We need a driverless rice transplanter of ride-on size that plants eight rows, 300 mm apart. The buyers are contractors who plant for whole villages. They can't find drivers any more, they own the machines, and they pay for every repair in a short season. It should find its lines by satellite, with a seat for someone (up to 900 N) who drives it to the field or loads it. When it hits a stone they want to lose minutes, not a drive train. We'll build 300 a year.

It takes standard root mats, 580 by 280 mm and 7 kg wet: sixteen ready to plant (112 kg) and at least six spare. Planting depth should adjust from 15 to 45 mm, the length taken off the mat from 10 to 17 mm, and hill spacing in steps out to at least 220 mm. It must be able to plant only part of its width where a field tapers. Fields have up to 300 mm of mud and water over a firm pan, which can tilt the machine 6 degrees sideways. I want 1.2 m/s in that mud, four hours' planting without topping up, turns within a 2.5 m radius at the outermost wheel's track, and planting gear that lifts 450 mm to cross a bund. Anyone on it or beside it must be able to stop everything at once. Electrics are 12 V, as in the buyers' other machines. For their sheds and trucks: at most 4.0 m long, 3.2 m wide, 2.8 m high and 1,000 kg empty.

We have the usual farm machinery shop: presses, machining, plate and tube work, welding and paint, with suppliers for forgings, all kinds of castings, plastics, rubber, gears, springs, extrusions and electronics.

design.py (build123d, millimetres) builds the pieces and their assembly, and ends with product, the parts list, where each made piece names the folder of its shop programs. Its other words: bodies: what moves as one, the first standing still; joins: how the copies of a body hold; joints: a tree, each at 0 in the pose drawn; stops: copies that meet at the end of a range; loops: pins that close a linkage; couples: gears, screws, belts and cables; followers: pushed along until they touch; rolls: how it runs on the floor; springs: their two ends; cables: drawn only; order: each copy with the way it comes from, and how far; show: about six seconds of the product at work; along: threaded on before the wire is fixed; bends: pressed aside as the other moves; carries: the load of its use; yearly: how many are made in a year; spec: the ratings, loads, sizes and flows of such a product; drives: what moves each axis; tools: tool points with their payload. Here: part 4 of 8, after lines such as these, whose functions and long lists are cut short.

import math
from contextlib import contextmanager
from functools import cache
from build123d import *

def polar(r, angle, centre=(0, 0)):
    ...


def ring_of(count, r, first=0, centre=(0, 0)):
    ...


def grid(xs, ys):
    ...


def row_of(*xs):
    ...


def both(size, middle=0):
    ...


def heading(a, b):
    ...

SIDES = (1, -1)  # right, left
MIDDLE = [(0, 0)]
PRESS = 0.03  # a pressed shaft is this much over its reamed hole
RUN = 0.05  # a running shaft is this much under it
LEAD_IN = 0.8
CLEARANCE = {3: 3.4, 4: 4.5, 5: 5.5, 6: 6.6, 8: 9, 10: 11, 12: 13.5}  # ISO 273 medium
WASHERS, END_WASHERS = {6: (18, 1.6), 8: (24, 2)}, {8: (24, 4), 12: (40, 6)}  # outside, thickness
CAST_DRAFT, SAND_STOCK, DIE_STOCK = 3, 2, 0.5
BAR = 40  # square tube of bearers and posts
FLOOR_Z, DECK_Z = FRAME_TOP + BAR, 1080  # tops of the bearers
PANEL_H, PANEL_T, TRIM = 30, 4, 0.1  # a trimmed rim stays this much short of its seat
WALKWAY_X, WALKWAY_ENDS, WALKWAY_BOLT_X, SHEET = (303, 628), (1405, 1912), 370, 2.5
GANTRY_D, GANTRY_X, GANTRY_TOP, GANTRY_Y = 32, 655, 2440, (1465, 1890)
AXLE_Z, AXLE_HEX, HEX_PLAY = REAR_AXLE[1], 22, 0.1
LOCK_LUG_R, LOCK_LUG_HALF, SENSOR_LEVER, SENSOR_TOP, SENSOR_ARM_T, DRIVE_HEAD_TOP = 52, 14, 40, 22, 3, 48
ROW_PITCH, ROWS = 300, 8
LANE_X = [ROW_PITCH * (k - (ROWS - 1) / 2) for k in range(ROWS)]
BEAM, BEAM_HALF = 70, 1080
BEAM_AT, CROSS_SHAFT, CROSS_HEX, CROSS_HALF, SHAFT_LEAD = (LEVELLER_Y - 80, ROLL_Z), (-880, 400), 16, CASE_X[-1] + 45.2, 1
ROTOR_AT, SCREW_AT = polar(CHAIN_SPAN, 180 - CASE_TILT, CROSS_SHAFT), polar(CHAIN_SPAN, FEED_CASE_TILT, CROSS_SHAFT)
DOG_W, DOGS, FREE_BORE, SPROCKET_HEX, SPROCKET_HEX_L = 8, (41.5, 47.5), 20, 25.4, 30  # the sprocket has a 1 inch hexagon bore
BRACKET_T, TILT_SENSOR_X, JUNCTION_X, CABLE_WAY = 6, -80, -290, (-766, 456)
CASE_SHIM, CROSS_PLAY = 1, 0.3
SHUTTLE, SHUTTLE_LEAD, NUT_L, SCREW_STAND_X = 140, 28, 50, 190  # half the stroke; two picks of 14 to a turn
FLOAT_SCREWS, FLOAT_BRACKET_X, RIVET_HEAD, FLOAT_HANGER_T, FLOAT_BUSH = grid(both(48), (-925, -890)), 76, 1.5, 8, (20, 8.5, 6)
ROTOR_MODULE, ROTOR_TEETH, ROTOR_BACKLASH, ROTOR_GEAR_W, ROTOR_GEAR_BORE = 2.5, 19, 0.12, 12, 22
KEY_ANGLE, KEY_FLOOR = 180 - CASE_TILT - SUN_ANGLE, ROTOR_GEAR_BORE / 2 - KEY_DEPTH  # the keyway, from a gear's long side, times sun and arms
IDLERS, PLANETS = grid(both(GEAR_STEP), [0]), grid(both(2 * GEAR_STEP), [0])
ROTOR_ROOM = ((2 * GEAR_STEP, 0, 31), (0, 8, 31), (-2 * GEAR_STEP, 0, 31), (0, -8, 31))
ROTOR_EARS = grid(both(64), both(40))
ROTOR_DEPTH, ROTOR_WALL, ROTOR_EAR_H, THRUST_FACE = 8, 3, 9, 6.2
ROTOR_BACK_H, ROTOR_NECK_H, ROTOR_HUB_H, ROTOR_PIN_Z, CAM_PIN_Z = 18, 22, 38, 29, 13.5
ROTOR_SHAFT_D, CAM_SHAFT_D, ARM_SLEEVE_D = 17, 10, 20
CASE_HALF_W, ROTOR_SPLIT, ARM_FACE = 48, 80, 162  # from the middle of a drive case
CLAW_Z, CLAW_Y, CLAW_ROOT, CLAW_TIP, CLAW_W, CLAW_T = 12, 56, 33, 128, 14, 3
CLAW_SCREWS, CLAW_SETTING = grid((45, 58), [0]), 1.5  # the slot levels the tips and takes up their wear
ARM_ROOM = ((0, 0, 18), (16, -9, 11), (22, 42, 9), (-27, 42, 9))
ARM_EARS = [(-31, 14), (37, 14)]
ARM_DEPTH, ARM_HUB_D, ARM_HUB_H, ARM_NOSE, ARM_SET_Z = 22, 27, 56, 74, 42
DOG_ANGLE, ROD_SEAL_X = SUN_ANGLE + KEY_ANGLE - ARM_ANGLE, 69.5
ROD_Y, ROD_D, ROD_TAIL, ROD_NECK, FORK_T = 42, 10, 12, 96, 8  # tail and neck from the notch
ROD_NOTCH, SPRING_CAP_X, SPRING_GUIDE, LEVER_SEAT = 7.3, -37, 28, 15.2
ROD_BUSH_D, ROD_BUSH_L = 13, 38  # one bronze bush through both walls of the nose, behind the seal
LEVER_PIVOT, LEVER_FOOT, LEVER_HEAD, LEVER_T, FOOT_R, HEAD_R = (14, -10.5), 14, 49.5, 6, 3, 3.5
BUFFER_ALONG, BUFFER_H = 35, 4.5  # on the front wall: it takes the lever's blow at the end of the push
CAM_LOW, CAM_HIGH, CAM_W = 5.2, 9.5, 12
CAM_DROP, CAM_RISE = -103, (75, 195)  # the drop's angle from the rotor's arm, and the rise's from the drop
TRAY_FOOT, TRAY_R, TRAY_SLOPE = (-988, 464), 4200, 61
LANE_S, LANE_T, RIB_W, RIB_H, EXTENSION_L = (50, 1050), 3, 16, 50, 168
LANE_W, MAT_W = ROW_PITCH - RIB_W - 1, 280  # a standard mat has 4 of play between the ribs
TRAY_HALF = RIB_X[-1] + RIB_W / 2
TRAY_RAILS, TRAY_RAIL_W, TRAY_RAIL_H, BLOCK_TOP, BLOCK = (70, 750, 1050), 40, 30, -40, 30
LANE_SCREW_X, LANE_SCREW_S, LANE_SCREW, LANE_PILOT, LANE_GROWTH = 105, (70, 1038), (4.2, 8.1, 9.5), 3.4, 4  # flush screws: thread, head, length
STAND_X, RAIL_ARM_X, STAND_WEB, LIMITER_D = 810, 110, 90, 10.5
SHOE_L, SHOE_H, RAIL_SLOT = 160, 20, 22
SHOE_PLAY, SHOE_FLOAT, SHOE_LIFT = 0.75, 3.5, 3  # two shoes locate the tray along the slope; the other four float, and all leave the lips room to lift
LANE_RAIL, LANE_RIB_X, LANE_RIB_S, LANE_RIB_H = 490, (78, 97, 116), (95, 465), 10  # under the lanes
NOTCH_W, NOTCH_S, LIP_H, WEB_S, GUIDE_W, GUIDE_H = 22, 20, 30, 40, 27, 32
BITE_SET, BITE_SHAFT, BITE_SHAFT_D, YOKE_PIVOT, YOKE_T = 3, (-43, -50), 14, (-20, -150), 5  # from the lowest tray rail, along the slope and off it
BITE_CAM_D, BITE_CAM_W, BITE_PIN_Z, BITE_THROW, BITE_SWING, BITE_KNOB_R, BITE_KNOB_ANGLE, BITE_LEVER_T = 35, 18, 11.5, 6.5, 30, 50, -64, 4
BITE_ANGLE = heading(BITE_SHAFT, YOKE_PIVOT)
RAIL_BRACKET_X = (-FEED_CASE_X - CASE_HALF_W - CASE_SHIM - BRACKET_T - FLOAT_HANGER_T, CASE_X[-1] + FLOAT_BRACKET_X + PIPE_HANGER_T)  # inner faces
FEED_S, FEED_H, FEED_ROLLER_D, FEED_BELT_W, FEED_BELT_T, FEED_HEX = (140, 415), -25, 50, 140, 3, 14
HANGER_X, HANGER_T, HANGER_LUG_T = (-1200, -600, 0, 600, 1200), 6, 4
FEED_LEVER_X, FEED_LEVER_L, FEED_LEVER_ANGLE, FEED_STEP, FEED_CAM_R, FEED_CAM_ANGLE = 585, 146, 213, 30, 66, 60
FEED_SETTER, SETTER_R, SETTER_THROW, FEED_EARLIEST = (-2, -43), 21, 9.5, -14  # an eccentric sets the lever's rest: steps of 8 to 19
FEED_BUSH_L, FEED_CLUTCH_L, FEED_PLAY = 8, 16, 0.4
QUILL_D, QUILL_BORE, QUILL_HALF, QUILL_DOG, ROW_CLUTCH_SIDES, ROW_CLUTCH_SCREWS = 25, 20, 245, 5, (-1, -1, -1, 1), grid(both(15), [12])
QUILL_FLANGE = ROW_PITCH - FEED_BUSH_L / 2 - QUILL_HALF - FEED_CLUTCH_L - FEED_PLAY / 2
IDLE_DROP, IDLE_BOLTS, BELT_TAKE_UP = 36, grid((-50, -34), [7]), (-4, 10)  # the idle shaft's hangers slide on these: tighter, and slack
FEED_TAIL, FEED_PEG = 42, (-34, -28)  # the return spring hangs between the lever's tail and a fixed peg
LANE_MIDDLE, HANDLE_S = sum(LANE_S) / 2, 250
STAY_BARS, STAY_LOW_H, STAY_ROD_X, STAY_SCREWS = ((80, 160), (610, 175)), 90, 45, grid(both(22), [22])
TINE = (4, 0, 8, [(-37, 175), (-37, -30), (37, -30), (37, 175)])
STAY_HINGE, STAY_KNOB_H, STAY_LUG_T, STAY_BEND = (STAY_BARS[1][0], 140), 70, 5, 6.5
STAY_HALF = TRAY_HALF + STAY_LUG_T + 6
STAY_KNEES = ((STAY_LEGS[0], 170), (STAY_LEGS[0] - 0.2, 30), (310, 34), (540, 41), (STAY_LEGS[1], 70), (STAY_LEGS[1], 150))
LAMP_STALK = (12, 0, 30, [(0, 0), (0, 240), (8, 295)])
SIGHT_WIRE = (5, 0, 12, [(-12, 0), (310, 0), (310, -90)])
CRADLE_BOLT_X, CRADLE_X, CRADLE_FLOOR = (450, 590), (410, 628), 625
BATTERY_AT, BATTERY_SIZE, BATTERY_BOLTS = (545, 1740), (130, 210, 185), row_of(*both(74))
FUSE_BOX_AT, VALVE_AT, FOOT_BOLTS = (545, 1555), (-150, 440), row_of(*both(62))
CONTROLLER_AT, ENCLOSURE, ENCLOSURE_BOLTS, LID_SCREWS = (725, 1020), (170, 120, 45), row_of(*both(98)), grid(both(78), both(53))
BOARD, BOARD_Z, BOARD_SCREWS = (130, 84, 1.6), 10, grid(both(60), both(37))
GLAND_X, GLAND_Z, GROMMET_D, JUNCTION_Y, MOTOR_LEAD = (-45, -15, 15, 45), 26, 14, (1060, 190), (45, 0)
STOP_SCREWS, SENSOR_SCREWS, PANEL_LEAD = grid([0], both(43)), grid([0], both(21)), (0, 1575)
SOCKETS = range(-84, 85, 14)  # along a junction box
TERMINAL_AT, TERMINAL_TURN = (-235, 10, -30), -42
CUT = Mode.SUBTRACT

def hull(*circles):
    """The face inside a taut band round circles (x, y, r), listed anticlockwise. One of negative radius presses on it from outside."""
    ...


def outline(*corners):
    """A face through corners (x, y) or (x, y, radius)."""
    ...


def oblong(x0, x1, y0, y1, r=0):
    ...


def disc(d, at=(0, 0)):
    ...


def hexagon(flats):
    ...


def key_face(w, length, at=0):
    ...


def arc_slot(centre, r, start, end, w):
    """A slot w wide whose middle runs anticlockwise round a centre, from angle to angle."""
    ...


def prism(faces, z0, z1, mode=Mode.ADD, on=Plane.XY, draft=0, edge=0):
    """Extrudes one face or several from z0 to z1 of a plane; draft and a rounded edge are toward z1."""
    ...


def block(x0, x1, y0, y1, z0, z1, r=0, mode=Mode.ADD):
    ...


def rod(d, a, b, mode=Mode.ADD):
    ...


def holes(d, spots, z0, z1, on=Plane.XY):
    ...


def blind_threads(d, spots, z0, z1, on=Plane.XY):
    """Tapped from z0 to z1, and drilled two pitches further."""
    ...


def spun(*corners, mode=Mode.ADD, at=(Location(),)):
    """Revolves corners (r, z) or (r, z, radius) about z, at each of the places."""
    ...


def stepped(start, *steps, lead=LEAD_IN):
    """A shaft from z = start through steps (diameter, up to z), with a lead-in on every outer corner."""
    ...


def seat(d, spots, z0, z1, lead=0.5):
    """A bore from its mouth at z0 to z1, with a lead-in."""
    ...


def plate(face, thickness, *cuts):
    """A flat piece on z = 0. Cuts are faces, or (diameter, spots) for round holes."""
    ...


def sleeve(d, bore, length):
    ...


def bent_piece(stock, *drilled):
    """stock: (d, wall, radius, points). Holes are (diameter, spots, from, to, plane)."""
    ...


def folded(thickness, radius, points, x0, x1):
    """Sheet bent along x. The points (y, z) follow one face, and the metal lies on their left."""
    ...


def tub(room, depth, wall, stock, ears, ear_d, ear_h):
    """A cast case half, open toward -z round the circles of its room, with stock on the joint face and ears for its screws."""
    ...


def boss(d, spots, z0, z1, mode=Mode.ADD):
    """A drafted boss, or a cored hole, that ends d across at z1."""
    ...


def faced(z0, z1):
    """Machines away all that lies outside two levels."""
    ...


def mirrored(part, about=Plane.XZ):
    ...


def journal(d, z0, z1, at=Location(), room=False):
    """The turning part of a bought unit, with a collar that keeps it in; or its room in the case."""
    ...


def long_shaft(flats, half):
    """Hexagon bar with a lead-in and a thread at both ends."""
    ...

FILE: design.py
@cache
def rotor_casting(cover):
    """Either half as cast: the cover carries the hub and the arms' bearings, the back the sun's seal and the fixed shafts."""
    bosses = (((28, 13, MIDDLE, ROTOR_HUB_H), (18, 7.5, IDLERS, ROTOR_BACK_H), (39, 27.5, PLANETS, ROTOR_NECK_H)) if cover else
              ((42, 33, MIDDLE, ROTOR_BACK_H), (18, 7.5, IDLERS + PLANETS, ROTOR_BACK_H)))
    with BuildPart() as casting:
        tub(ROTOR_ROOM, ROTOR_DEPTH, ROTOR_WALL, DIE_STOCK, ROTOR_EARS, 12, ROTOR_EAR_H)
        for d, core, spots, height in bosses:
            boss(d, spots, ROTOR_DEPTH + 1, height)
            boss(max(d, 28), spots, ROTOR_DEPTH + 1, THRUST_FACE - DIE_STOCK)
            boss(core, spots, height, ROTOR_DEPTH, CUT)
        boss(3, ROTOR_EARS, ROTOR_EAR_H, 2, CUT)
    return casting.part


def rotor_joint_faces():
    faced(0, ROTOR_HUB_H)
    holes(46, MIDDLE + IDLERS + PLANETS, 0, THRUST_FACE)
    seat(CAM_SHAFT_D, IDLERS, THRUST_FACE, ROTOR_BACK_H)


def make_rotor_back():
    with BuildPart() as back:
        add(rotor_casting(False))
        rotor_joint_faces()
        seat(35, MIDDLE, THRUST_FACE, ROTOR_BACK_H)  # seal 25 x 35
        seat(CAM_SHAFT_D, PLANETS, THRUST_FACE, ROTOR_BACK_H)
        holes(5, ROTOR_EARS, 0, ROTOR_BACK_H)
        holes(3, [(x, CAM_PIN_Z) for x, _ in PLANETS], -12, 12, Plane.XZ)
    return back.part


def make_rotor_cover():
    with BuildPart() as cover:
        add(rotor_casting(True))
        rotor_joint_faces()
        seat(ROTOR_SHAFT_D, MIDDLE, THRUST_FACE, ROTOR_HUB_H)
        seat(32, PLANETS, THRUST_FACE, 13.5)  # bearing 6804
        holes(30, PLANETS, THRUST_FACE, ROTOR_NECK_H)  # seal 20 x 30
        holes(CLEARANCE[5], ROTOR_EARS, 0, ROTOR_BACK_H)
        holes(6, [(0, ROTOR_PIN_Z)], -20, 20, Plane.XZ)
    return cover.part


def make_idler_pin():
    """Its ends also dowel the two halves together."""
    with BuildPart() as pin:
        stepped(-ROTOR_BACK_H, (CAM_SHAFT_D + PRESS, -THRUST_FACE), (ROTOR_GEAR_BORE - RUN, ROTOR_GEAR_W / 2), (CAM_SHAFT_D - RUN, ROTOR_BACK_H))
    return pin.part


def make_planet_sleeve():
    with BuildPart() as piece:
        stepped(-ROTOR_GEAR_W / 2, (ROTOR_GEAR_BORE + PRESS, 6.5), (ARM_SLEEVE_D + 0.012, ARM_FACE - ARM_DEPTH - ROTOR_SPLIT))  # k5, for bearing and arm
        Hole(CAM_SHAFT_D / 2 + 0.1)
        prism(key_face(3, 10), KEY_FLOOR, ROTOR_GEAR_BORE, CUT, Plane.YZ)
        holes(4.05, [(0, ARM_FACE - ARM_SET_Z - ROTOR_SPLIT)], 0, ARM_SLEEVE_D, Plane.YZ)  # for the dog of the arm's screw
    return piece.part


def cam_face():
    """A dwell at the low radius, a rise of two tangent arcs, a dwell at the high radius, and the drop."""
    start, end = (CAM_DROP + a for a in CAM_RISE)
    low, middle, high = polar(CAM_LOW, start), polar((CAM_LOW + CAM_HIGH) / 2, (start + end) / 2), polar(CAM_HIGH, end)
    return Face(Wire([Edge.make_three_point_arc(polar(CAM_LOW, CAM_DROP + 25), polar(CAM_LOW, CAM_DROP + 50), low),
                      Edge.make_tangent_arc(low, polar(1, start + 90), middle), Edge.make_tangent_arc(high, polar(1, end - 90), middle),
                      Edge.make_three_point_arc(high, polar(CAM_HIGH, end + 60), polar(CAM_HIGH, CAM_DROP)),
                      Edge.make_tangent_arc(polar(CAM_LOW, CAM_DROP + 25), polar(1, CAM_DROP - 65), polar(CAM_HIGH, CAM_DROP))]))


def make_right_cam():
    foot = ARM_FACE - CLAW_Z - CAM_W / 2 - ROTOR_SPLIT
    with BuildPart() as cam:
        spun((0, -ROTOR_BACK_H), (CAM_SHAFT_D / 2 - LEAD_IN, -ROTOR_BACK_H), ((CAM_SHAFT_D + PRESS) / 2, LEAD_IN - ROTOR_BACK_H), ((CAM_SHAFT_D + PRESS) / 2, foot), (0, foot))
        prism(cam_face(), foot, foot + CAM_W)
        holes(3, [(0, -CAM_PIN_Z)], *both(CAM_SHAFT_D), Plane.XZ)
    return cam.part


def make_left_cam():
    return mirrored(make_right_cam())


@cache
def arm_casting():
    with BuildPart() as casting:
        prism(oblong(24, ARM_NOSE, ROD_Y - 10, CLAW_Y + 1.2, 6), -DIE_STOCK, 21, draft=CAST_DRAFT, edge=2)  # nose
        prism(oblong(SPRING_CAP_X - 12, -30, ROD_Y - 10, ROD_Y + 10, 3), -DIE_STOCK, 21, draft=CAST_DRAFT, edge=2)  # boss of the spring cap
        tub(ARM_ROOM, ARM_DEPTH, ROTOR_WALL, DIE_STOCK, ARM_EARS, 12, 11)
        prism(oblong(34.5, ARM_NOSE - 6.2, ROD_Y - 6.8, CLAW_Y - 5, 1.5), -DIE_STOCK, 18, CUT, draft=CAST_DRAFT)
        boss(ARM_HUB_D, MIDDLE, ARM_DEPTH + 1, ARM_HUB_H)
        prism(Rot(0, 0, DOG_ANGLE) * oblong(0, 18, -7.5, 7.5, 5), ARM_DEPTH + 0.5, ARM_SET_Z + 7, draft=CAST_DRAFT)
        for end, depth in ((ARM_DEPTH, 16), (ARM_HUB_H, -16)):
            boss(ARM_SLEEVE_D - 3, MIDDLE, end, end + depth, CUT)
        boss(3, ARM_EARS, -DIE_STOCK, 8, CUT)
        boss(11, [LEVER_PIVOT], ARM_DEPTH + 1, LEVER_SEAT)
        boss(4, [LEVER_PIVOT], LEVER_SEAT, ARM_DEPTH, CUT)
    return casting.part


def buffer_seat():
    """On the inside of the left arm's front wall, with z through it."""
    a, b = ARM_ROOM[1:3]
    normal = heading(a, b) - math.degrees(math.acos((a[2] - b[2]) / math.dist(a[:2], b[:2])))
    lean = (CLAW_Z + DIE_STOCK) * math.tan(math.radians(CAST_DRAFT))
    return Pos(*a[:2]) * Rot(0, 0, normal) * Pos(a[2] - lean, BUFFER_ALONG, CLAW_Z) * Rot(0, 90 - CAST_DRAFT, 0)


def make_lever_buffer():
    with BuildPart() as buffer:
        spun((0, -BUFFER_H), (4, -BUFFER_H, 1.5), (4, 0), (2, 0), (2, ROTOR_WALL), (2.6, ROTOR_WALL), (1.5, ROTOR_WALL + 3), (0, ROTOR_WALL + 3))
    return buffer.part


@cache
def make_left_arm():
    with BuildPart() as arm:
        add(arm_casting())
        faced(0, ARM_HUB_H)
        block(0, ARM_NOSE, CLAW_Y, CLAW_Y + 5, 0, ARM_DEPTH, mode=CUT)  # the claw's seat
        holes(ARM_SLEEVE_D, MIDDLE, ARM_DEPTH, ARM_HUB_H)
        holes(5, ARM_EARS, 0, ARM_DEPTH + ROTOR_WALL)
        holes(6, [LEVER_PIVOT], 0, ARM_HUB_H)
        holes(ROD_BUSH_D, [(ROD_Y, CLAW_Z)], 24, ARM_NOSE, Plane.YZ)
        holes(14, [(ROD_Y, CLAW_Z)], ROD_SEAL_X, ARM_NOSE, Plane.YZ)  # seal 10 x 14
        holes(12, [(ROD_Y, CLAW_Z)], -50, -27, Plane.YZ)
        holes(4, MIDDLE, -1, ROTOR_WALL + 1, Plane(buffer_seat()))
        holes(5, [(x, CLAW_Z) for x, _ in CLAW_SCREWS], -CLAW_Y, -ROD_Y, Plane.XZ)
        rod(6, (0, 0, ARM_SET_Z), (*polar(ARM_HUB_D, DOG_ANGLE), ARM_SET_Z), CUT)
    return arm.part


def make_right_arm():
    return mirrored(make_left_arm())


def make_arm_lid():
    rim = [(x, y, r + ROTOR_WALL) for x, y, r in ARM_ROOM]
    with BuildPart() as lid:
        prism([hull(*rim[:2], (*ARM_EARS[1], 6), *rim[2:], (*ARM_EARS[0], 6)), oblong(0, ARM_NOSE, ROD_Y - 10, ROD_Y + 9 + ROTOR_WALL, 6)], 0, 3)
        holes(CLEARANCE[5], ARM_EARS, 0, 3)
    return lid.part


def make_lever_pin():
    with BuildPart() as pin:
        stepped(0, (9.5, LEVER_SEAT - LEVER_T - 0.4), (6 + PRESS, ARM_DEPTH + ROTOR_WALL), lead=0.5)
    return pin.part


def make_push_lever():
    hub, knee = (0, 0, 6), (6, 18, 4.5)
    with BuildPart() as lever:
        prism([hull((0, -1.5, 4), (-LEVER_FOOT, 0, FOOT_R)), hull(hub, knee), hull(knee, (0, LEVER_HEAD, 2)), disc(2 * HEAD_R, (0, LEVER_HEAD))], 0, LEVER_T)
        Hole(3.1)
    return lever.part


def make_push_rod():
    with BuildPart() as piece:
        stepped(-ROD_TAIL - SPRING_GUIDE, (6.5, -ROD_TAIL), (ROD_D - RUN, ROD_NECK), (6 - RUN, ROD_NECK + FORK_T), lead=0.5)
        block(-ROD_D, ROD_D, -ROD_D, 1, *both(ROD_NOTCH / 2), mode=CUT)  # the one tooth gap in which the lever stands
    return piece.part


def make_rod_bush():
    with BuildPart() as bush:
        stepped(-ROD_BUSH_L, (ROD_BUSH_D + PRESS, 0), lead=0.3)
        Hole(ROD_D / 2)
    return bush.part


def make_push_fork():
    top = CLAW_Y - ROD_Y - 0.5
    return plate(outline((-6.5, -7, 5), (6.5, -7, 5), (6.5, top, 1), (3, top, 1), (3, 8, 2), (-3, 8, 2), (-3, top, 1), (-6.5, top, 1)), FORK_T, disc(6))


def make_claw():
    half = [(CLAW_ROOT, CLAW_W / 2, 2), (CLAW_TIP - 25, CLAW_W / 2), (CLAW_TIP, 5.5), (CLAW_TIP, 3.5), (CLAW_TIP - 42, 2.5, 2)]
    return plate(outline(*half, *((x, -y, *r) for x, y, *r in half[::-1])), CLAW_T, hull(*((x - s * CLAW_SETTING, 0, CLEARANCE[5] / 2) for s, (x, _) in zip(SIDES, CLAW_SCREWS))))


def lever_angle(cam_radius):
    """How far the lever is turned when its foot lies on that radius of the cam."""
    span = math.hypot(*LEVER_PIVOT)
    opening = math.acos((span**2 + LEVER_FOOT**2 - (cam_radius + FOOT_R) ** 2) / (2 * span * LEVER_FOOT))
    return heading(LEVER_PIVOT, (0, 0)) + math.degrees(opening) - 180


def notch_x(cam_radius):
    return polar(LEVER_HEAD, 90 + lever_angle(cam_radius), LEVER_PIVOT)[0]


def make_cocked_spring():
    return sleeve(10, 7.6, notch_x(CAM_HIGH) - ROD_TAIL - SPRING_CAP_X)


def make_released_spring():
    return sleeve(10, 7.6, notch_x(CAM_LOW) - ROD_TAIL - SPRING_CAP_X)


# ---------------------------------------------------------------- seedling tray
def arc_angle(s):
    return math.degrees(s / TRAY_R)


def along_arc(s, h=0):
    """(y, z) in the tray's own frame, whose origin is its foot and whose y is the slope there."""
    return polar(TRAY_R + h, 90 - arc_angle(s), (0, -TRAY_R))


def arc_place(s, h=0):
    return Pos(0, *along_arc(s, h)) * Rot(-arc_angle(s), 0, 0)


def side_view(s, h):
    return polar(TRAY_R + h, 90 + TRAY_SLOPE - arc_angle(s), polar(TRAY_R, TRAY_SLOPE - 90, TRAY_FOOT))


def beside_rail(u, h):
    """In the side view: a place given from the lowest tray rail, along the slope and off it."""
    slope = TRAY_SLOPE - arc_angle(TRAY_RAILS[0])
    return polar(h, slope + 90, polar(u, slope, side_view(TRAY_RAILS[0], 0)))


def curved(face, s0, s1, mode=Mode.ADD):
    """Sweeps a section (x, h) along the tray's arc."""
    revolve(arc_place(s0) * (Plane.XZ * face), Axis((0, 0, -TRAY_R), (-1, 0, 0)), arc_angle(s1 - s0), mode=mode)


def arc_band(s0, s1, h0, h1):
    inner, outer = ([along_arc(s, h) for s in (s0, (s0 + s1) / 2, s1)] for h in (h0, h1))
    return Face(Wire([Edge.make_three_point_arc(*inner), Edge.make_line(inner[2], outer[2]), Edge.make_three_point_arc(*outer[::-1]), Edge.make_line(outer[0], inner[0])]))


def countersink(place, slot=0):
    """Sinks a lane screw 0.2 under the face. A slot lets the lane grow in the sun."""
    mouth = LANE_SCREW[1] + 2.4
    prism(key_face(mouth, mouth + slot) if slot else disc(mouth), 1, -2.2, CUT, Plane(place), draft=45)


def make_lane():
    ridges = [corner for x in (-125, -85, -50, -17, 17, 50, 85, 125) for corner in ((x - 1.5, 0), (x - 0.8, 2), (x + 0.8, 2), (x + 1.5, 0))]
    window = (FEED_S[1] - FEED_S[0]) / 2 + 24
    low, high = (along_arc(s - LANE_MIDDLE, -LANE_T - LANE_RIB_H)[0] for s in LANE_RIB_S)
    with BuildPart() as ribs:  # they carry the strips beside the belt's window from rail to rail
        prism([oblong(*both(1.2, s * x), low, high) for s in SIDES for x in LANE_RIB_X], 0, -45, draft=0.75)
        prism([oblong(s * LANE_RIB_X[0], s * LANE_RIB_X[-1], *both(1.2, y)) for s in SIDES for y in (low + 12, (low + high) / 2, high - 12)], 0, -45, draft=0.75)
        curved(oblong(*both(LANE_W / 2), -LANE_T - LANE_RIB_H, -1), *(s - LANE_MIDDLE for s in LANE_S), Mode.INTERSECT)
    with BuildPart() as lane:
        curved(outline((-LANE_W / 2, -LANE_T), (-LANE_W / 2, 0), *ridges, (LANE_W / 2, 0), (LANE_W / 2, -LANE_T)), *(s - LANE_MIDDLE for s in LANE_S))
        add(ribs.part)
        prism(oblong(*both(FEED_BELT_W / 2 + 0.4), *both(window, along_arc(sum(FEED_S) / 2 - LANE_MIDDLE)[0]), 4), -50, 10, CUT)
        for x, (s, slot) in grid(both(LANE_SCREW_X), list(zip(LANE_SCREW_S, (0, LANE_GROWTH)))):
            prism(Pos(x, along_arc(s - LANE_MIDDLE, -2)[0]) * key_face(5, 5.4 + slot), -50, 10, CUT)
            countersink(Pos(x, 0) * arc_place(s - LANE_MIDDLE), slot)
        holes(QUILL_D + 5, [along_arc(s - LANE_MIDDLE, FEED_H) for s in FEED_S], *both(LANE_W), Plane.YZ)  # the ribs clear the rollers' quills
        block(*both(LANE_W), *both(along_arc(LANE_S[1] - LANE_MIDDLE, -LANE_T)[0] - 0.1), -50, 10, mode=Mode.INTERSECT)  # ends along the pull
    return lane.part


def make_lane_extension():
    half = ROW_PITCH / 2 - 1.5
    with BuildPart() as extension:
        prism(oblong(-half, half, 0, EXTENSION_L, 10), 0, LANE_T)
        prism([oblong(*both(1.5, s * x), 8 if x > 130 else 2, EXTENSION_L - 8, 1) for s in SIDES for x in (46, 120, half - 4)]
              + [oblong(12 - half, half - 12, EXTENSION_L - 6, EXTENSION_L - 3, 1)], LANE_T, 16, draft=1.5)
        prism([Pos(x, 0) * key_face(48, 122, 88) for x in (-92, 0, 92)], 0, LANE_T, CUT)
        holes(5, grid(both(LANE_SCREW_X), [9]), 0, LANE_T)
        for x in both(LANE_SCREW_X):
            countersink(Pos(x, 9, LANE_T))
    return extension.part


def make_tray_rib():
    with BuildPart() as rib:
        curved(oblong(*both(RIB_W / 2), -LANE_T, RIB_H - LANE_T, 3) - oblong(*both(RIB_W / 2 - 2), 2 - LANE_T, RIB_H - LANE_T - 2, 1), *LANE_S)
    return rib.part


def make_outer_rib():
    with BuildPart() as rib:
        add(make_tray_rib())
        for s, _ in STAY_BARS:
            holes(3.8, STAY_SCREWS, *both(RIB_W), Plane(arc_place(s) * ACROSS))
    return rib.part


def tray_rail_section():
    """A T-slot, open downward, for the slide shoes."""
    half, low = TRAY_RAIL_W / 2, -TRAY_RAIL_H
    side = [(half, 0), (half, low), (RAIL_SLOT / 2, low), (RAIL_SLOT / 2, low + 3), (half - 3, low + 3), (half - 3, -3)]
    return side + [(-y, z) for y, z in side[::-1]]


def make_tray_rail():
    with BuildPart() as rail:
        prism(outline(*tray_rail_section()), -TRAY_HALF, TRAY_HALF, on=Plane.YZ)
        holes(LANE_PILOT, [(x + u, y) for x in LANE_X for u in both(LANE_SCREW_X) for y in (LANE_SCREW_S[1] - TRAY_RAILS[2], 0, 10)], -3, 0)
    return rail.part


def make_tray_cheek():
    spots = [point(arc_place(s), 0, *at)[1:] for s, _ in STAY_BARS for at in STAY_SCREWS]
    return plate(arc_band(LANE_S[0] + 2, LANE_S[1], -LANE_T - TRAY_RAIL_H + 20, RIB_H + 8), 3, (5.5, spots))


def shoe_section(play):
    """The rail's lips lie on its foot, and the rail's wall leans on the flank of its head."""
    under, half, neck = -LANE_T - TRAY_RAIL_H - BLOCK_TOP, TRAY_RAIL_W / 2 - 3 - play, RAIL_SLOT / 2 - SHOE_FLOAT
    side = [(TRAY_RAIL_W / 2, 0), (TRAY_RAIL_W / 2, under), (neck, under), (neck, under + 3 + SHOE_LIFT), (half, under + 3 + SHOE_LIFT), (half, SHOE_H)]
    return side + [(-y, z) for y, z in side[::-1]]


def shoe_with(play):
    with BuildPart() as shoe:
        prism(outline(*shoe_section(play)), *both(-SHOE_L / 2), on=Plane.YZ)
        holes(LIMITER_D, MIDDLE, 0, SHOE_H)
    return shoe.part


def make_slide_shoe():
    return shoe_with(SHOE_PLAY)


def make_floating_shoe():
    return shoe_with(SHOE_FLOAT)


def make_limiter():
    return sleeve(LIMITER_D, 8.5, SHOE_H)


def make_rail_block():
    """Carries a slide shoe."""
    with BuildPart() as piece:
        block(*both(BLOCK / 2), -25, 25, -BLOCK, 0)
        holes(8, MIDDLE, -BLOCK, 0)
    return piece.part


def stand_foot():
    top, under = BEAM_AT[1] + BEAM / 2, BLOCK_TOP - BLOCK
    return [side_view(TRAY_RAILS[0] + 25, under), side_view(TRAY_RAILS[0] - 25, under), (*side_view(TRAY_RAILS[0] - 25, under - 30), 8), (BEAM_AT[0] - 29, top), (BEAM_AT[0] + 29, top)]


def make_rail_arm():
    return plate(outline(*stand_foot(), (BEAM_AT[0] + 20, BEAM_AT[1] + 75, 20)), 8, disc(18, CABLE_WAY))


def make_tray_stand():
    under = BLOCK_TOP - BLOCK
    return plate(outline(*stand_foot(), (*side_view(TRAY_RAILS[1] + 25, under - 32), 8), side_view(TRAY_RAILS[1] + 25, under), side_view(TRAY_RAILS[1] - 30, under),
                         (BEAM_AT[0] - 35, BEAM_AT[1] + 85, 20)), 8)


def stand_line():
    """Up the middle of a tray stand, from the beam."""
    return (BEAM_AT[0], BEAM_AT[1] + BEAM / 2 + 0.6), side_view(TRAY_RAILS[1] - 40, BLOCK_TOP - BLOCK - 32)


def make_stand_web():
    """Braces the stand against the drag of the shuttling tray."""
    length = math.dist(*stand_line())
    return plate(outline((0, 0), (STAND_WEB, 0), (STAND_WEB, 12), (10, length), (0, length)), 4)


def guide_rail_section():
    """Outline and hollow, in the frame of the lowest tray rail."""
    edge, web = NOTCH_S - TRAY_RAILS[0], WEB_S - TRAY_RAILS[0]
    back = web - GUIDE_W
    return ([(web, -GUIDE_H), (web, -2), (web - 4, 0), (edge, 0), (edge, -4), (back, -14), (back, -GUIDE_H)],
            [(web - 3, 3 - GUIDE_H), (web - 3, -4), (web - 5, -3), (edge + 3, -3), (edge + 3, -5), (back + 3, -15), (back + 3, 3 - GUIDE_H)])


def make_guide_rail():
    rim_points, hollow = guide_rail_section()
    with BuildPart() as rail:
        prism(outline(*rim_points) - outline(*hollow), *both(-TRAY_HALF - SHUTTLE - 10), on=Plane.YZ)
    return rail.part


def make_rail_yoke():
    """Welded behind and under the notched rail. An eccentric stands in its slot."""
    front, (u, h) = WEB_S - TRAY_RAILS[0] + BITE_SET, YOKE_PIVOT
    back = front - GUIDE_W
    shape = outline((front, -GUIDE_H), (back, -GUIDE_H), (back, -16), (back - 9, -16, 3), (back - 16, -58, 25), (u - 22, -105, 40), (u - 18, h - 18, 16), (u + 18, h - 18, 16),
                    (front + 13, -44, 12))
    slot = hull(*((*polar(r, BITE_ANGLE, BITE_SHAFT), BITE_CAM_D / 2 + 0.15) for r in (BITE_THROW - 1.5, BITE_THROW + 0.5)))
    return plate(shape, YOKE_T, slot, disc(FLOAT_BUSH[0] + 0.3, YOKE_PIVOT))


def make_bite_cam():
    with BuildPart() as cam:
        add(plate(disc(BITE_CAM_D, (BITE_THROW, 0)), BITE_CAM_W, disc(BITE_SHAFT_D + 0.03)))
        holes(6, [(0, BITE_PIN_Z)], *both(BITE_CAM_D), Plane.YZ)
    return cam.part


def make_bite_shaft():
    end = RAIL_BRACKET_X[1] + FLOAT_HANGER_T + BITE_LEVER_T
    with BuildPart() as shaft:
        prism(disc(BITE_SHAFT_D), -end, end)
        holes(6, [(0, s * (x - 0.5 - BITE_PIN_Z)) for s in SIDES for x in RAIL_BRACKET_X], *both(BITE_SHAFT_D), Plane.YZ)
    return shaft.part


def make_bite_lever():
    """A knob clamps its fan to the right rail bracket."""
    fan = BITE_SWING - 0.33
    with BuildPart() as lever:
        prism([arc_slot((0, 0), BITE_KNOB_R, -fan, fan, 24), hull((0, 0, 13), *((*polar(BITE_KNOB_R, angle), 11) for angle in (-fan, fan))), hull((40, 0, 12), (105, 0, 9))], 0, BITE_LEVER_T)
        prism([arc_slot((0, 0), BITE_KNOB_R, -fan, fan, CLEARANCE[6]), disc(BITE_SHAFT_D + 0.3)], 0, BITE_LEVER_T, CUT)
    return lever.part


def make_rail_lip():
    """The mats stand on these, and the claws pass between them."""
    foot, half = -TRAY_RAILS[0], (ROW_PITCH - NOTCH_W) / 2
    with BuildPart() as lip:
        folded(3, 4, [(foot + NOTCH_S, 0), (foot, 0), (foot, LIP_H)], -half, half)
        prism([oblong(*both(8, x), *both(10, foot)) for x in both(half)], 14, LIP_H, CUT)  # for the arms' noses
    return lip.part


def nut_depth():
    """From the ribs' underside to the flat of the shuttle nut."""
    return TRAY_R - LANE_T - math.dist(SCREW_AT, side_view(0, -TRAY_R)) - 32


def make_tray_driver():
    depth = nut_depth()
    with BuildPart() as driver:
        folded(5, 8, [(-16, -depth), (30, -depth), (30, -0.04), (-16, -0.04)], -30, 30)
        holes(CLEARANCE[8], row_of(*both(14)), -depth, 5 - depth)
    return driver.part


def feed_frame():
    """On the driving feed shaft, with y toward the idle one."""
    lower, upper = (along_arc(s, FEED_H) for s in FEED_S)
    return Pos(0, *lower) * Rot(heading(lower, upper), 0, 0), math.dist(lower, upper)


def make_feed_hanger():
    top = -LANE_T - FEED_H - 0.1
    return plate(outline((-24, top), (-20, -19, 16), (20, -19, 16), (24, top)), HANGER_T, disc(22.3), (CLEARANCE[4], ROW_CLUTCH_SCREWS))


def make_idle_hanger():
    """Slid up its slot, it stretches the belts."""
    (far, level), (near, _) = IDLE_BOLTS
    slot = hull((far + BELT_TAKE_UP[0], level, CLEARANCE[6] / 2), (near + BELT_TAKE_UP[1], level, CLEARANCE[6] / 2))
    return plate(outline((far - 12, 19, 4), (far - 12, -5, 4), (-30, -5, 10), (-12, -19, 16), (19, -19, 16), (19, 19, 8)), HANGER_T, disc(22.3), slot)


def make_hanger_lug():
    ends = (IDLE_BOLTS[0][0] - 10, IDLE_BOLTS[1][0] + 10)
    under_rib = [(x, -LANE_T - FEED_H - 0.05 - x**2 / (2 * TRAY_R)) for x in ends]
    return plate(outline(*under_rib, (ends[1], -4, 4), (ends[0], -4, 4)), HANGER_LUG_T, (CLEARANCE[6], IDLE_BOLTS))


def make_feed_stop():
    """The hanger beside the feed lever, whose tail peg runs in its slot."""
    top, ends = -LANE_T - FEED_H - 0.1, [(*polar(FEED_TAIL, FEED_LEVER_ANGLE + 90 + swing), 6) for swing in (FEED_EARLIEST + 4, FEED_STEP - 4)]
    return plate(outline((-24, top), (-43, -22, 8), (-43, -37, 8), (-10, -54, 12), (38, -52, 12), (54, -14, 12), (24, top)), HANGER_T, disc(22.3), hull(*ends),
                 (6, [FEED_PEG]), (5, [FEED_SETTER]))


def make_feed_setter():
    return plate(disc(2 * SETTER_R, (SETTER_THROW, 0)), 4, (CLEARANCE[5], MIDDLE))


def spring_peg(length):  # DIN 1469
    with BuildPart() as peg:
        stepped(0, (6, 2.5), (4.4, 4.5), (6, length), lead=0.3)
    return peg.part


def make_spring_peg():
    return spring_peg(16)


def make_long_peg():
    return spring_peg(25)


def make_feed_spring():
    return sleeve(8.6, 6.6, math.dist(FEED_PEG, polar(FEED_TAIL, FEED_LEVER_ANGLE + 90)) - 6)


def make_feed_bush():
    with BuildPart() as bush:
        stepped(-FEED_BUSH_L / 2, (22, FEED_BUSH_L / 2), lead=0.5)
        prism(hexagon(FEED_HEX + HEX_PLAY), *both(-FEED_BUSH_L), CUT)
    return bush.part


def make_roller_quill():
    with BuildPart() as quill:
        Cylinder(QUILL_D / 2, 2 * QUILL_HALF)
        Hole(QUILL_BORE / 2)
        block(*both(QUILL_D), *both(DOG_W / 2), QUILL_HALF - QUILL_DOG, QUILL_HALF, mode=CUT)
        holes(DOG_W, [(0, QUILL_HALF - QUILL_DOG)], *both(QUILL_D), Plane.YZ)
    return quill.part


def make_quill_bush():
    with BuildPart() as bush:
        stepped(-20, (QUILL_BORE - 0.3, 0), (QUILL_D, QUILL_FLANGE), lead=0.5)
        prism(hexagon(FEED_HEX + HEX_PLAY), -20, QUILL_FLANGE, CUT)
    return bush.part


def make_row_clutch():
    """z runs from the middle of the hanger that holds its coil."""
    with BuildPart() as coil:
        prism(oblong(-21, 21, -19, 19, 5), HANGER_T / 2, 30)
        holes(25.4, MIDDLE, 0, 30)
        journal(26, 5, 17, room=True)
        journal(26, 17.2, 29, room=True)
        holes(4, ROW_CLUTCH_SCREWS, 0, HANGER_T / 2 + 12)
    return coil.part


def make_row_clutch_hub():
    """Its nose carries the end of the quill."""
    end = ROW_PITCH - QUILL_HALF + 14
    with BuildPart() as hub:
        journal(26, 5, 17)
        stepped(FEED_BUSH_L / 2, (QUILL_BORE - 0.3, end), lead=0.5)
        prism(hexagon(FEED_HEX + HEX_PLAY), 0, end, CUT)
    return hub.part


def make_row_clutch_dog():
    face = ROW_PITCH - QUILL_HALF
    with BuildPart() as dog:
        journal(26, 17.2, 29)
        prism(disc(QUILL_D), 29, face + QUILL_DOG)
        prism([oblong(-15, 15, s * (DOG_W - 0.2) / 2, s * 15) for s in SIDES], face, face + QUILL_DOG, CUT)
        holes(QUILL_BORE - 0.2, MIDDLE, 0, face + QUILL_DOG)
    return dog.part


def make_short_spacer():
    return sleeve(20, 17, FEED_CLUTCH_L)


def make_feed_shaft():
    """A washer on each end keeps its bushes, spacers and quills on, with end play."""
    return long_shaft(FEED_HEX, HANGER_X[-1] + FEED_BUSH_L / 2)


def roller_section():
    """A fluted tube on three webs round the bore for its quill."""
    voids = [[polar(FEED_ROLLER_D / 2 - 3, a + t) for t in range(4, 117, 16)] + [polar(QUILL_D / 2 + 3.5, a + t) for t in range(112, 7, -26)] for a in (0, 120, 240)]
    return ring_of(24, FEED_ROLLER_D / 2), [ring_of(24, QUILL_D / 2 + 0.2), *voids]


def make_feed_roller():
    rim_points, voids = roller_section()
    return plate(outline(*rim_points), FEED_BELT_W, [outline(*void) for void in voids])


def make_feed_belt():
    span, r = feed_frame()[1], FEED_ROLLER_D / 2
    return plate(hull((0, 0, r + FEED_BELT_T), (span, 0, r + FEED_BELT_T)), FEED_BELT_W, hull((0, 0, r), (span, 0, r)))


def make_feed_clutch():
    return plate(disc(25 + PRESS), FEED_CLUTCH_L, hexagon(FEED_HEX + HEX_PLAY))


def make_feed_lever():
    with BuildPart() as lever:
        prism([disc(38), hull((0, 0, 13), (FEED_LEVER_L - 5, 0, 5)), hull((0, 0, 14), (0, FEED_TAIL, 9))], 0, 6)
        Hole(12.5)
        holes(6, [(0, FEED_TAIL)], 0, 6)
    return lever.part


def make_feed_cam():
    with BuildPart() as cam:
        add(plate(hull((0, 0, 19), (FEED_CAM_R - 7, 0, 7)), 12, hexagon(CROSS_HEX + CROSS_PLAY)))
        holes(6, [(0, 6)], -20, 0, Plane.XZ)
    return cam.part

def make_stay_arm():
    reach = STAY_BARS[1][1]
    return plate(outline((-34, 10, 6), (34, 10, 6), (34, 36, 6), (9, 70, 20), (9, reach + 12, 8), (-9, reach + 12, 8), (-9, 70, 20), (-34, 36, 6)), 3,
                 (5.5, STAY_SCREWS), (8.3, grid([0], (STAY_HINGE[1], reach))))


def make_stay_post():
    """Stands on a rib, and keeps the bars from sagging."""
    return plate(oblong(-9, 9, RIB_H - LANE_T, STAY_BARS[1][1] + 10, 4), 3, (8.3, grid([0], (STAY_LOW_H, STAY_HINGE[1], *(h for _, h in STAY_BARS)))))


def make_stay_bar():
    return plate(disc(8), 2 * STAY_HALF)


def stay_rod_stock():
    return (5, 0, STAY_BEND, [along_arc(*knee) for knee in STAY_KNEES])


def make_stay_rod():
    return bent_piece(stay_rod_stock())


def make_stay_lug():
    top = STAY_KNOB_H + 10
    return plate(outline((-32, 10, 6), (32, 10, 6), (32, 34, 6), (10, top, 6), (-10, top, 6), (-32, 34, 6)), STAY_LUG_T, (5.5, STAY_SCREWS), (6, [(0, STAY_KNOB_H)]))


def make_stay_latch():
    """Its open slot drops over the stud of a knob."""
    hinge = point(arc_place(STAY_HINGE[0] - STAY_BARS[0][0], STAY_HINGE[1]))[1:]
    stud = (0, STAY_KNOB_H)
    slot = hull(*((*polar(r, heading(stud, hinge) - 90, stud), 3.5) for r in (0.5, 40)))
    return plate(oblong(-13, 13, STAY_KNOB_H - 20, STAY_BARS[0][1] + 12, 4) - slot, 3, (8.3, grid([0], (STAY_LOW_H, STAY_BARS[0][1]))))


def stay_strap_ends():
    return along_arc(STAY_BARS[0][0], STAY_LOW_H), along_arc(*STAY_HINGE)


def make_stay_strap():
    """From the foot of the stay to its hinge bar. It carries a handle, and meets the comb's bar when the stay is swung up."""
    return plate(hull(*((*at, 9) for at in stay_strap_ends())), 4, (8.3, stay_strap_ends()))


def make_tine():
    return bent_piece(TINE)


def make_stay_handle():
    return plate(outline((-8, 0), (8, 0), (6, 170), (20, 190, 8), (14, 250, 10), (-14, 250, 10), (-20, 190, 8), (-6, 170)), 8, (CLEARANCE[4], [(0, 180)]))


def make_handle_rod():
    with BuildPart() as bar:
        prism(disc(8), *both(4 - ROW_PITCH))
        for s in SIDES:
            blind_threads(4, MIDDLE, s * (ROW_PITCH - 4), s * (ROW_PITCH - 16))
    return bar.part


def make_lamp_stalk():
    return bent_piece(LAMP_STALK)


def make_sight_wire():
    return bent_piece(SIGHT_WIRE)


def seedlings(top):
    """A root mat with three strips of leaves, between which the stay rods run."""
    with BuildPart() as mat:
        curved(oblong(*both(MAT_W / 2), 2, 26) - oblong(*both(FEED_BELT_W / 2 + 2), 0, FEED_BELT_T + 0.2), 60, top)
        for k, (x0, x1) in enumerate(((-137, -50), (-40, 40), (50, 137))):
            tufts = [along_arc(s + u, h - 9 * ((n * 7 + k * 3) % 4)) for n, s in enumerate(range(100 + 6 * k, top - 30, 30)) for u, h in ((0, 92), (20, 128))]
            prism(outline(along_arc(92, 15), *tufts, along_arc(top - 2, 15), along_arc(top * 0.7, 15), along_arc(top * 0.4, 15)), x0, x1, on=Plane.YZ)
    return mat.part


def make_full_lane():
    return seedlings(980)


def make_part_lane():
    return seedlings(760)


def make_spare_mat():
    with BuildPart() as mat:
        block(-140, 140, -290, 290, 0, 40)
        for k, x in enumerate(range(-140, 140, 70)):
            tufts = [(y + u, h - 8 * ((n * 5 + k * 3) % 4)) for n, y in enumerate(range(-285, 270, 24)) for u, h in ((0, 150), (12, 190))]
            prism(outline((-288, 30), *tufts, (288, 30)), x + 2, x + 68, on=Plane.YZ)
        block(-8, 8, -290, 290, 0, 5, mode=CUT)
    return mat.part


# ---------------------------------------------------------------- electrics and guidance
def make_battery_cradle():
    near, far = GANTRY_Y[0] + BAR / 2, GANTRY_Y[1] - BAR / 2
    with BuildPart() as cradle:
        folded(SHEET, 3, [(near, FLOOR_Z - 2), (near, CRADLE_FLOOR), (far, CRADLE_FLOOR), (far, FLOOR_Z - 2)], *CRADLE_X)
        holes(CLEARANCE[8], grid(CRADLE_BOLT_X, [FLOOR_Z - BAR / 2]), -far, -near, Plane.XZ)
        holes(CLEARANCE[6], [(at[0] + x, at[1]) for at, bolts in ((BATTERY_AT, BATTERY_BOLTS), (FUSE_BOX_AT, FOOT_BOLTS)) for x, _ in bolts], CRADLE_FLOOR, CRADLE_FLOOR + SHEET)
    return cradle.part


def footed(w, length, h, bolts, d=6):
    """A box on a foot plate 5 thick, with two screw holes."""
    prism(oblong(*both(w / 2), *both(length / 2), 6), 0, h, edge=3)
    prism(hull(*((x, y, 1.4 * d) for x, y in bolts)), 0, 5)
    holes(CLEARANCE[d], bolts, 0, 5)


def make_battery():
    with BuildPart() as battery:
        footed(*BATTERY_SIZE, BATTERY_BOLTS)
        prism([disc(17, (-40, y)) for y in both(80)], BATTERY_SIZE[2], BATTERY_SIZE[2] + 18)
    return battery.part


def make_fuse_box():
    with BuildPart() as box:
        footed(100, 110, 170, FOOT_BOLTS)
    return box.part


def make_lift_valve():
    with BuildPart() as valve:
        footed(80, 38, 34, FOOT_BOLTS)
        rod(32, (0, -70, 17), (0, 70, 17))
    return valve.part


def make_angle_sensor():
    with BuildPart() as sensor:
        footed(26, 28, SENSOR_TOP, SENSOR_SCREWS, 5)
        journal(8, 6, SENSOR_TOP + 1, room=True)
    return sensor.part


def make_sensor_lever():
    with BuildPart() as lever:
        journal(8, 6, SENSOR_TOP + 1)
        prism(hull((0, 0, 8), (-SENSOR_LEVER, 0, 5)), SENSOR_TOP + 1, SENSOR_TOP + 4)
        prism(disc(5, (-SENSOR_LEVER, 0)), SENSOR_TOP + 4, SENSOR_TOP + 12, edge=1)
    return lever.part


def make_tilt_sensor():
    with BuildPart() as sensor:
        footed(40, 30, 20, SENSOR_SCREWS, 5)
    return sensor.part


def make_junction_box():
    with BuildPart() as box:
        footed(2 * SOCKETS[-1] + 22, 30, 24, SENSOR_SCREWS, 5)
        prism([disc(12, at) for at in row_of(*SOCKETS)], 24, 30)
    return box.part


def make_grommet():
    grip, r = PANEL_T + 1 + SHEET, GROMMET_D / 2
    with BuildPart() as grommet:
        spun((4.5, -2), (r, -2), (r + 0.8, 0), (r, 0), (r, grip), (r + 3, grip), (r + 2, grip + 2), (4.5, grip + 2))
    return grommet.part


def make_enclosure():
    w, length, h = ENCLOSURE
    with BuildPart() as box:
        prism(oblong(*both(w / 2), *both(length / 2), 7), 0, h)
        prism(hull(*((x, y, 12) for x, y in ENCLOSURE_BOLTS)), 0, 5)
        prism(oblong(*both(w / 2 - 3), *both(length / 2 - 3), 4), 3, h, CUT)
        prism([disc(12, at) for at in LID_SCREWS], 3, h)
        prism([disc(7, at) for at in BOARD_SCREWS], 3, BOARD_Z)
        holes(4, LID_SCREWS, h - 16, h)
        holes(3, BOARD_SCREWS, 2, BOARD_Z)
        holes(CLEARANCE[6], ENCLOSURE_BOLTS, 0, 5)
        prism([Pos(x, GLAND_Z) * hexagon(19) for x in GLAND_X], length / 2, length / 2 + 16, on=Plane.XZ)
        holes(10.5, grid(GLAND_X, [GLAND_Z]), length / 2 - 4, length, Plane.XZ)
    return box.part


def make_enclosure_lid():
    return plate(oblong(*both(ENCLOSURE[0] / 2), *both(ENCLOSURE[1] / 2), 7), 3, (CLEARANCE[4], LID_SCREWS))


def make_controller_board():
    return plate(oblong(*both(BOARD[0] / 2), *both(BOARD[1] / 2)), BOARD[2], (3.2, BOARD_SCREWS))


def make_stop_box():
    with BuildPart() as box:
        footed(68, 70, 50, STOP_SCREWS, 5)
        holes(22, MIDDLE, 35, 50)
    return box.part


def make_stop_button():
    with BuildPart() as button:
        spun((0, 35), (11, 35), (11, 62), (20, 62), (20, 76, 7), (0, 76))
    return button.part


def make_antenna():
    with BuildPart() as antenna:
        spun((0, 0), (18, 0), (18, 22), (76, 34, 3), (76, 46, 5), (45, 66, 60), (0, 68))
        holes(15.875, MIDDLE, 0, 22)  # 5/8-11 UNC
    return antenna.part


def make_antenna_bolt():
    with BuildPart() as bolt:
        prism(hexagon(23.8), 0, 10)
        prism(disc(15.875), -38, 0)
    return bolt.part


def make_beacon_base():
    with BuildPart() as base:
        spun((0, 0), (52, 0), (52, 62, 4), (0, 62))
        holes(6, row_of(*both(40)), 0, 16)
    return base.part


def make_beacon_lens():
    with BuildPart() as lens:
        spun((0, 62), (48, 62), (44, 160, 30), (0, 160))
    return lens.part


def make_radar():
    with BuildPart() as radar:
        prism(oblong(-52, 52, -24, 24, 10), 0, 112, edge=8)
        holes(6, row_of(*both(40)), 0, 16)
    return radar.part


def make_terminal_arm():
    """A double ball arm, from the grab rail inward."""
    with BuildPart() as arm:
        rod(30, (0, 0, 0), (-24, 0, 0))
        block(-190, -22, -14, 14, -26, 18, 10)
        rod(16, (-105, 0, -20), (-105, 0, -52))
        rod(22, (-180, 0, -6), (TERMINAL_AT[0], 0, -6))
        prism(disc(70), 0, -8, on=Plane(terminal_face()))
        prism(disc(200), 0, 60, CUT, Plane(terminal_face()))
        holes(8, MIDDLE, -23, 0, Plane.YZ)
    return arm.part


def terminal_face():
    return Pos(*TERMINAL_AT) * Rot(0, 0, TERMINAL_TURN) * ASTERN


def make_terminal():
    with BuildPart() as terminal:
        prism(oblong(-110, 110, -78, 78, 14), 0, 36, edge=5)
        block(-92, 92, -60, 60, 35, 36, mode=CUT)
    return terminal.part


def make_work_lamp():
    with BuildPart() as lamp:
        prism(disc(22), -25, 22)
        block(-28, 28, -45, 45, 20, 120, 8)
        block(-28, -26, -35, 35, 30, 110, mode=CUT)
        holes(LAMP_STALK[0], MIDDLE, -25, 0)
    return lamp.part


def make_lamp_lens():
    with BuildPart() as lens:
        block(-30, -26, -35, 35, 30, 110)
    return lens.part


# ---------------------------------------------------------------- assembly plan
PLACES, BODIES, JOINS, BENCH = {}, {"chassis": []}, [], [[]]
JOINTS, COUPLES, LOOPS, FOLLOWERS, SPRINGS, STOPS, BENDS, TYRES = [], [], [], [], [], [], [], []
FLIP = Rot(180, 0, 0)
ACROSS = Location(Plane.YZ)  # a piece's x forward, y up and z to the right
ASTERN = Location(Plane.XZ)  # its x to the right, y up and z to the rear
UP, DOWN, RIGHT, LEFT, AHEAD, BACK = (0, 0, 1), (0, 0, -1), (1, 0, 0), (-1, 0, 0), (0, 1, 0), (0, -1, 0)
UPRIGHT, LENGTHWISE = Rot(0, -90, 0), Rot(0, 0, 90)  # its x up; its x forward
FACING = {1: Location(), -1: Rot(0, 0, 180)}  # its x toward that side
HAND = {1: "right", -1: "left"}


def point(place, *at):
    return [round(v, 4) for v in (place * Pos(*at)).position]


def way(place, direction=UP):
    return [round(v, 7) for v in (place * Pos(*direction)).position - place.position]


def place_of(copy):
    piece, _, number = copy.rpartition("-")
    return PLACES[piece][int(number) - 1]


def outward(side, x, at, angle=0):
    """At x and (y, z), turned by angle in the side view, with z toward that side."""
    return ACROSS * Pos(*at, x) * Rot(0, 0, angle) * (Location() if side > 0 else FLIP)


def copy_of(piece, place, body, **joins):
    PLACES.setdefault(piece, []).append(place)
    name = f"{piece}-{len(PLACES[piece])}"
    BODIES.setdefault(body, []).append(name)
    JOINS.extend([name, other, kind] for kind, others in joins.items() for other in ([others] if isinstance(others, str) else others))
    return name


def step(names, come, travel=60, **words):
    BENCH[-1].append({"put": list(names), **(words or {"from": list(come), "travel": travel})})
    return names


def put(piece, place, body, come=None, travel=60, path=None, **joins):
    """One copy, which comes by a path, from the given side or else along its own z."""
    return step([copy_of(piece, place, body, **joins)], come or way(place), travel, **({"path": path} if path else {}))[0]


def put_all(piece, places, body, come=None, travel=60, **joins):
    return step([copy_of(piece, place, body, **joins) for place in places], come or way(places[0]), travel)


def fasten(piece, face, spots, body):
    """Screws whose heads bear on a face. All screws in tapped holes are set with thread locker, which also seals them."""
    return put_all(piece, [face * Pos(*at) for at in spots], body, travel=float(piece.rpartition("x")[2]) + 2)


def fasten_in_turn(piece, face, spots, body):
    for at in spots:
        put(piece, face * Pos(*at), body, travel=float(piece.rpartition("x")[2]) + 9)


def bolt_through(d, length, face, spots, grip, body, kind="Bolt"):
    fasten(f"{kind} M{d}x{length}", face, spots, body)
    put_all(f"Lock nut M{d}", [face * Pos(*at, -grip) * FLIP for at in spots], body, travel=length - grip + 2)


def end_bolt(d, length, face, body, travel=10):
    """A thick washer and a bolt in the end of a shaft."""
    put("Large end washer" if d > 8 else "Small end washer", face, body, travel=travel)
    fasten(f"Bolt M{d}x{length}", face * Pos(0, 0, END_WASHERS[d][1]), MIDDLE, body)


def on_washers(d, face, spots, body):
    """Lays large washers on a plastic face, and gives their tops."""
    put_all(f"Washer M{d}", [face * Pos(*at) for at in spots], body)
    return face * Pos(0, 0, WASHERS[d][1])


def cap_end(stock, tube, body, end=-1):
    d, wall, _, points = stock
    tip, before = (Vector(*p) for p in points[::end][:2])
    put(f"Tube cap {d}x{wall}", place_of(tube) * Location(Plane(tip, z_dir=tip - before)), body, travel=15, press=tube)


def unit(come, travel, *parts, **words):
    """The parts (piece, place, body) of one bought unit."""
    return step([copy_of(*part) for part in parts], come, travel, **words)


@contextmanager
def group(name, come, travel=100, **words):
    """What is put inside is built aside, and then goes in as one."""
    BENCH.append([])
    yield
    steps = BENCH.pop()
    BENCH[-1].append({"group": name, "steps": steps})
    step(["@" + name], come, travel, **words)


def joint(name, on, place, axis=UP, kind="hinge", **words):
    JOINTS.append({"name": name, "type": kind, "on": on, "moves": name, "at": point(place), "axis": way(place, axis), **words})


def couple(follows, drive, ratio, between, **words):
    COUPLES.append({"follows": follows, "drive": drive, **({"ratio": ratio} if ratio else {}), "between": list(between), **words})


def bearing(number, place, housing, shaft, come=None, travel=40, into=(), onto=()):
    # Outer rings are a push fit in H7, and are trapped between the shoulders of case and shaft; a cup's shim for end play is left out
    outer, inner = {32007: ("Bearing cup", "Bearing cone"), 32009: ("Roll cup", "Roll cone")}.get(number, (f"Outer ring {number}", f"Inner ring {number}"))
    return step([copy_of(outer, place, housing, press=into), copy_of(inner, place, shaft, press=onto)], come or way(place), travel)


def dowel_case(half, spots, body):
    """Two dowels in the joint face keep the bores of both halves in line."""
    place = place_of(half)
    put_all("Dowel 6x20", [place * Pos(*at, -10) for at in spots], body, way(place, DOWN), 15, press=half)
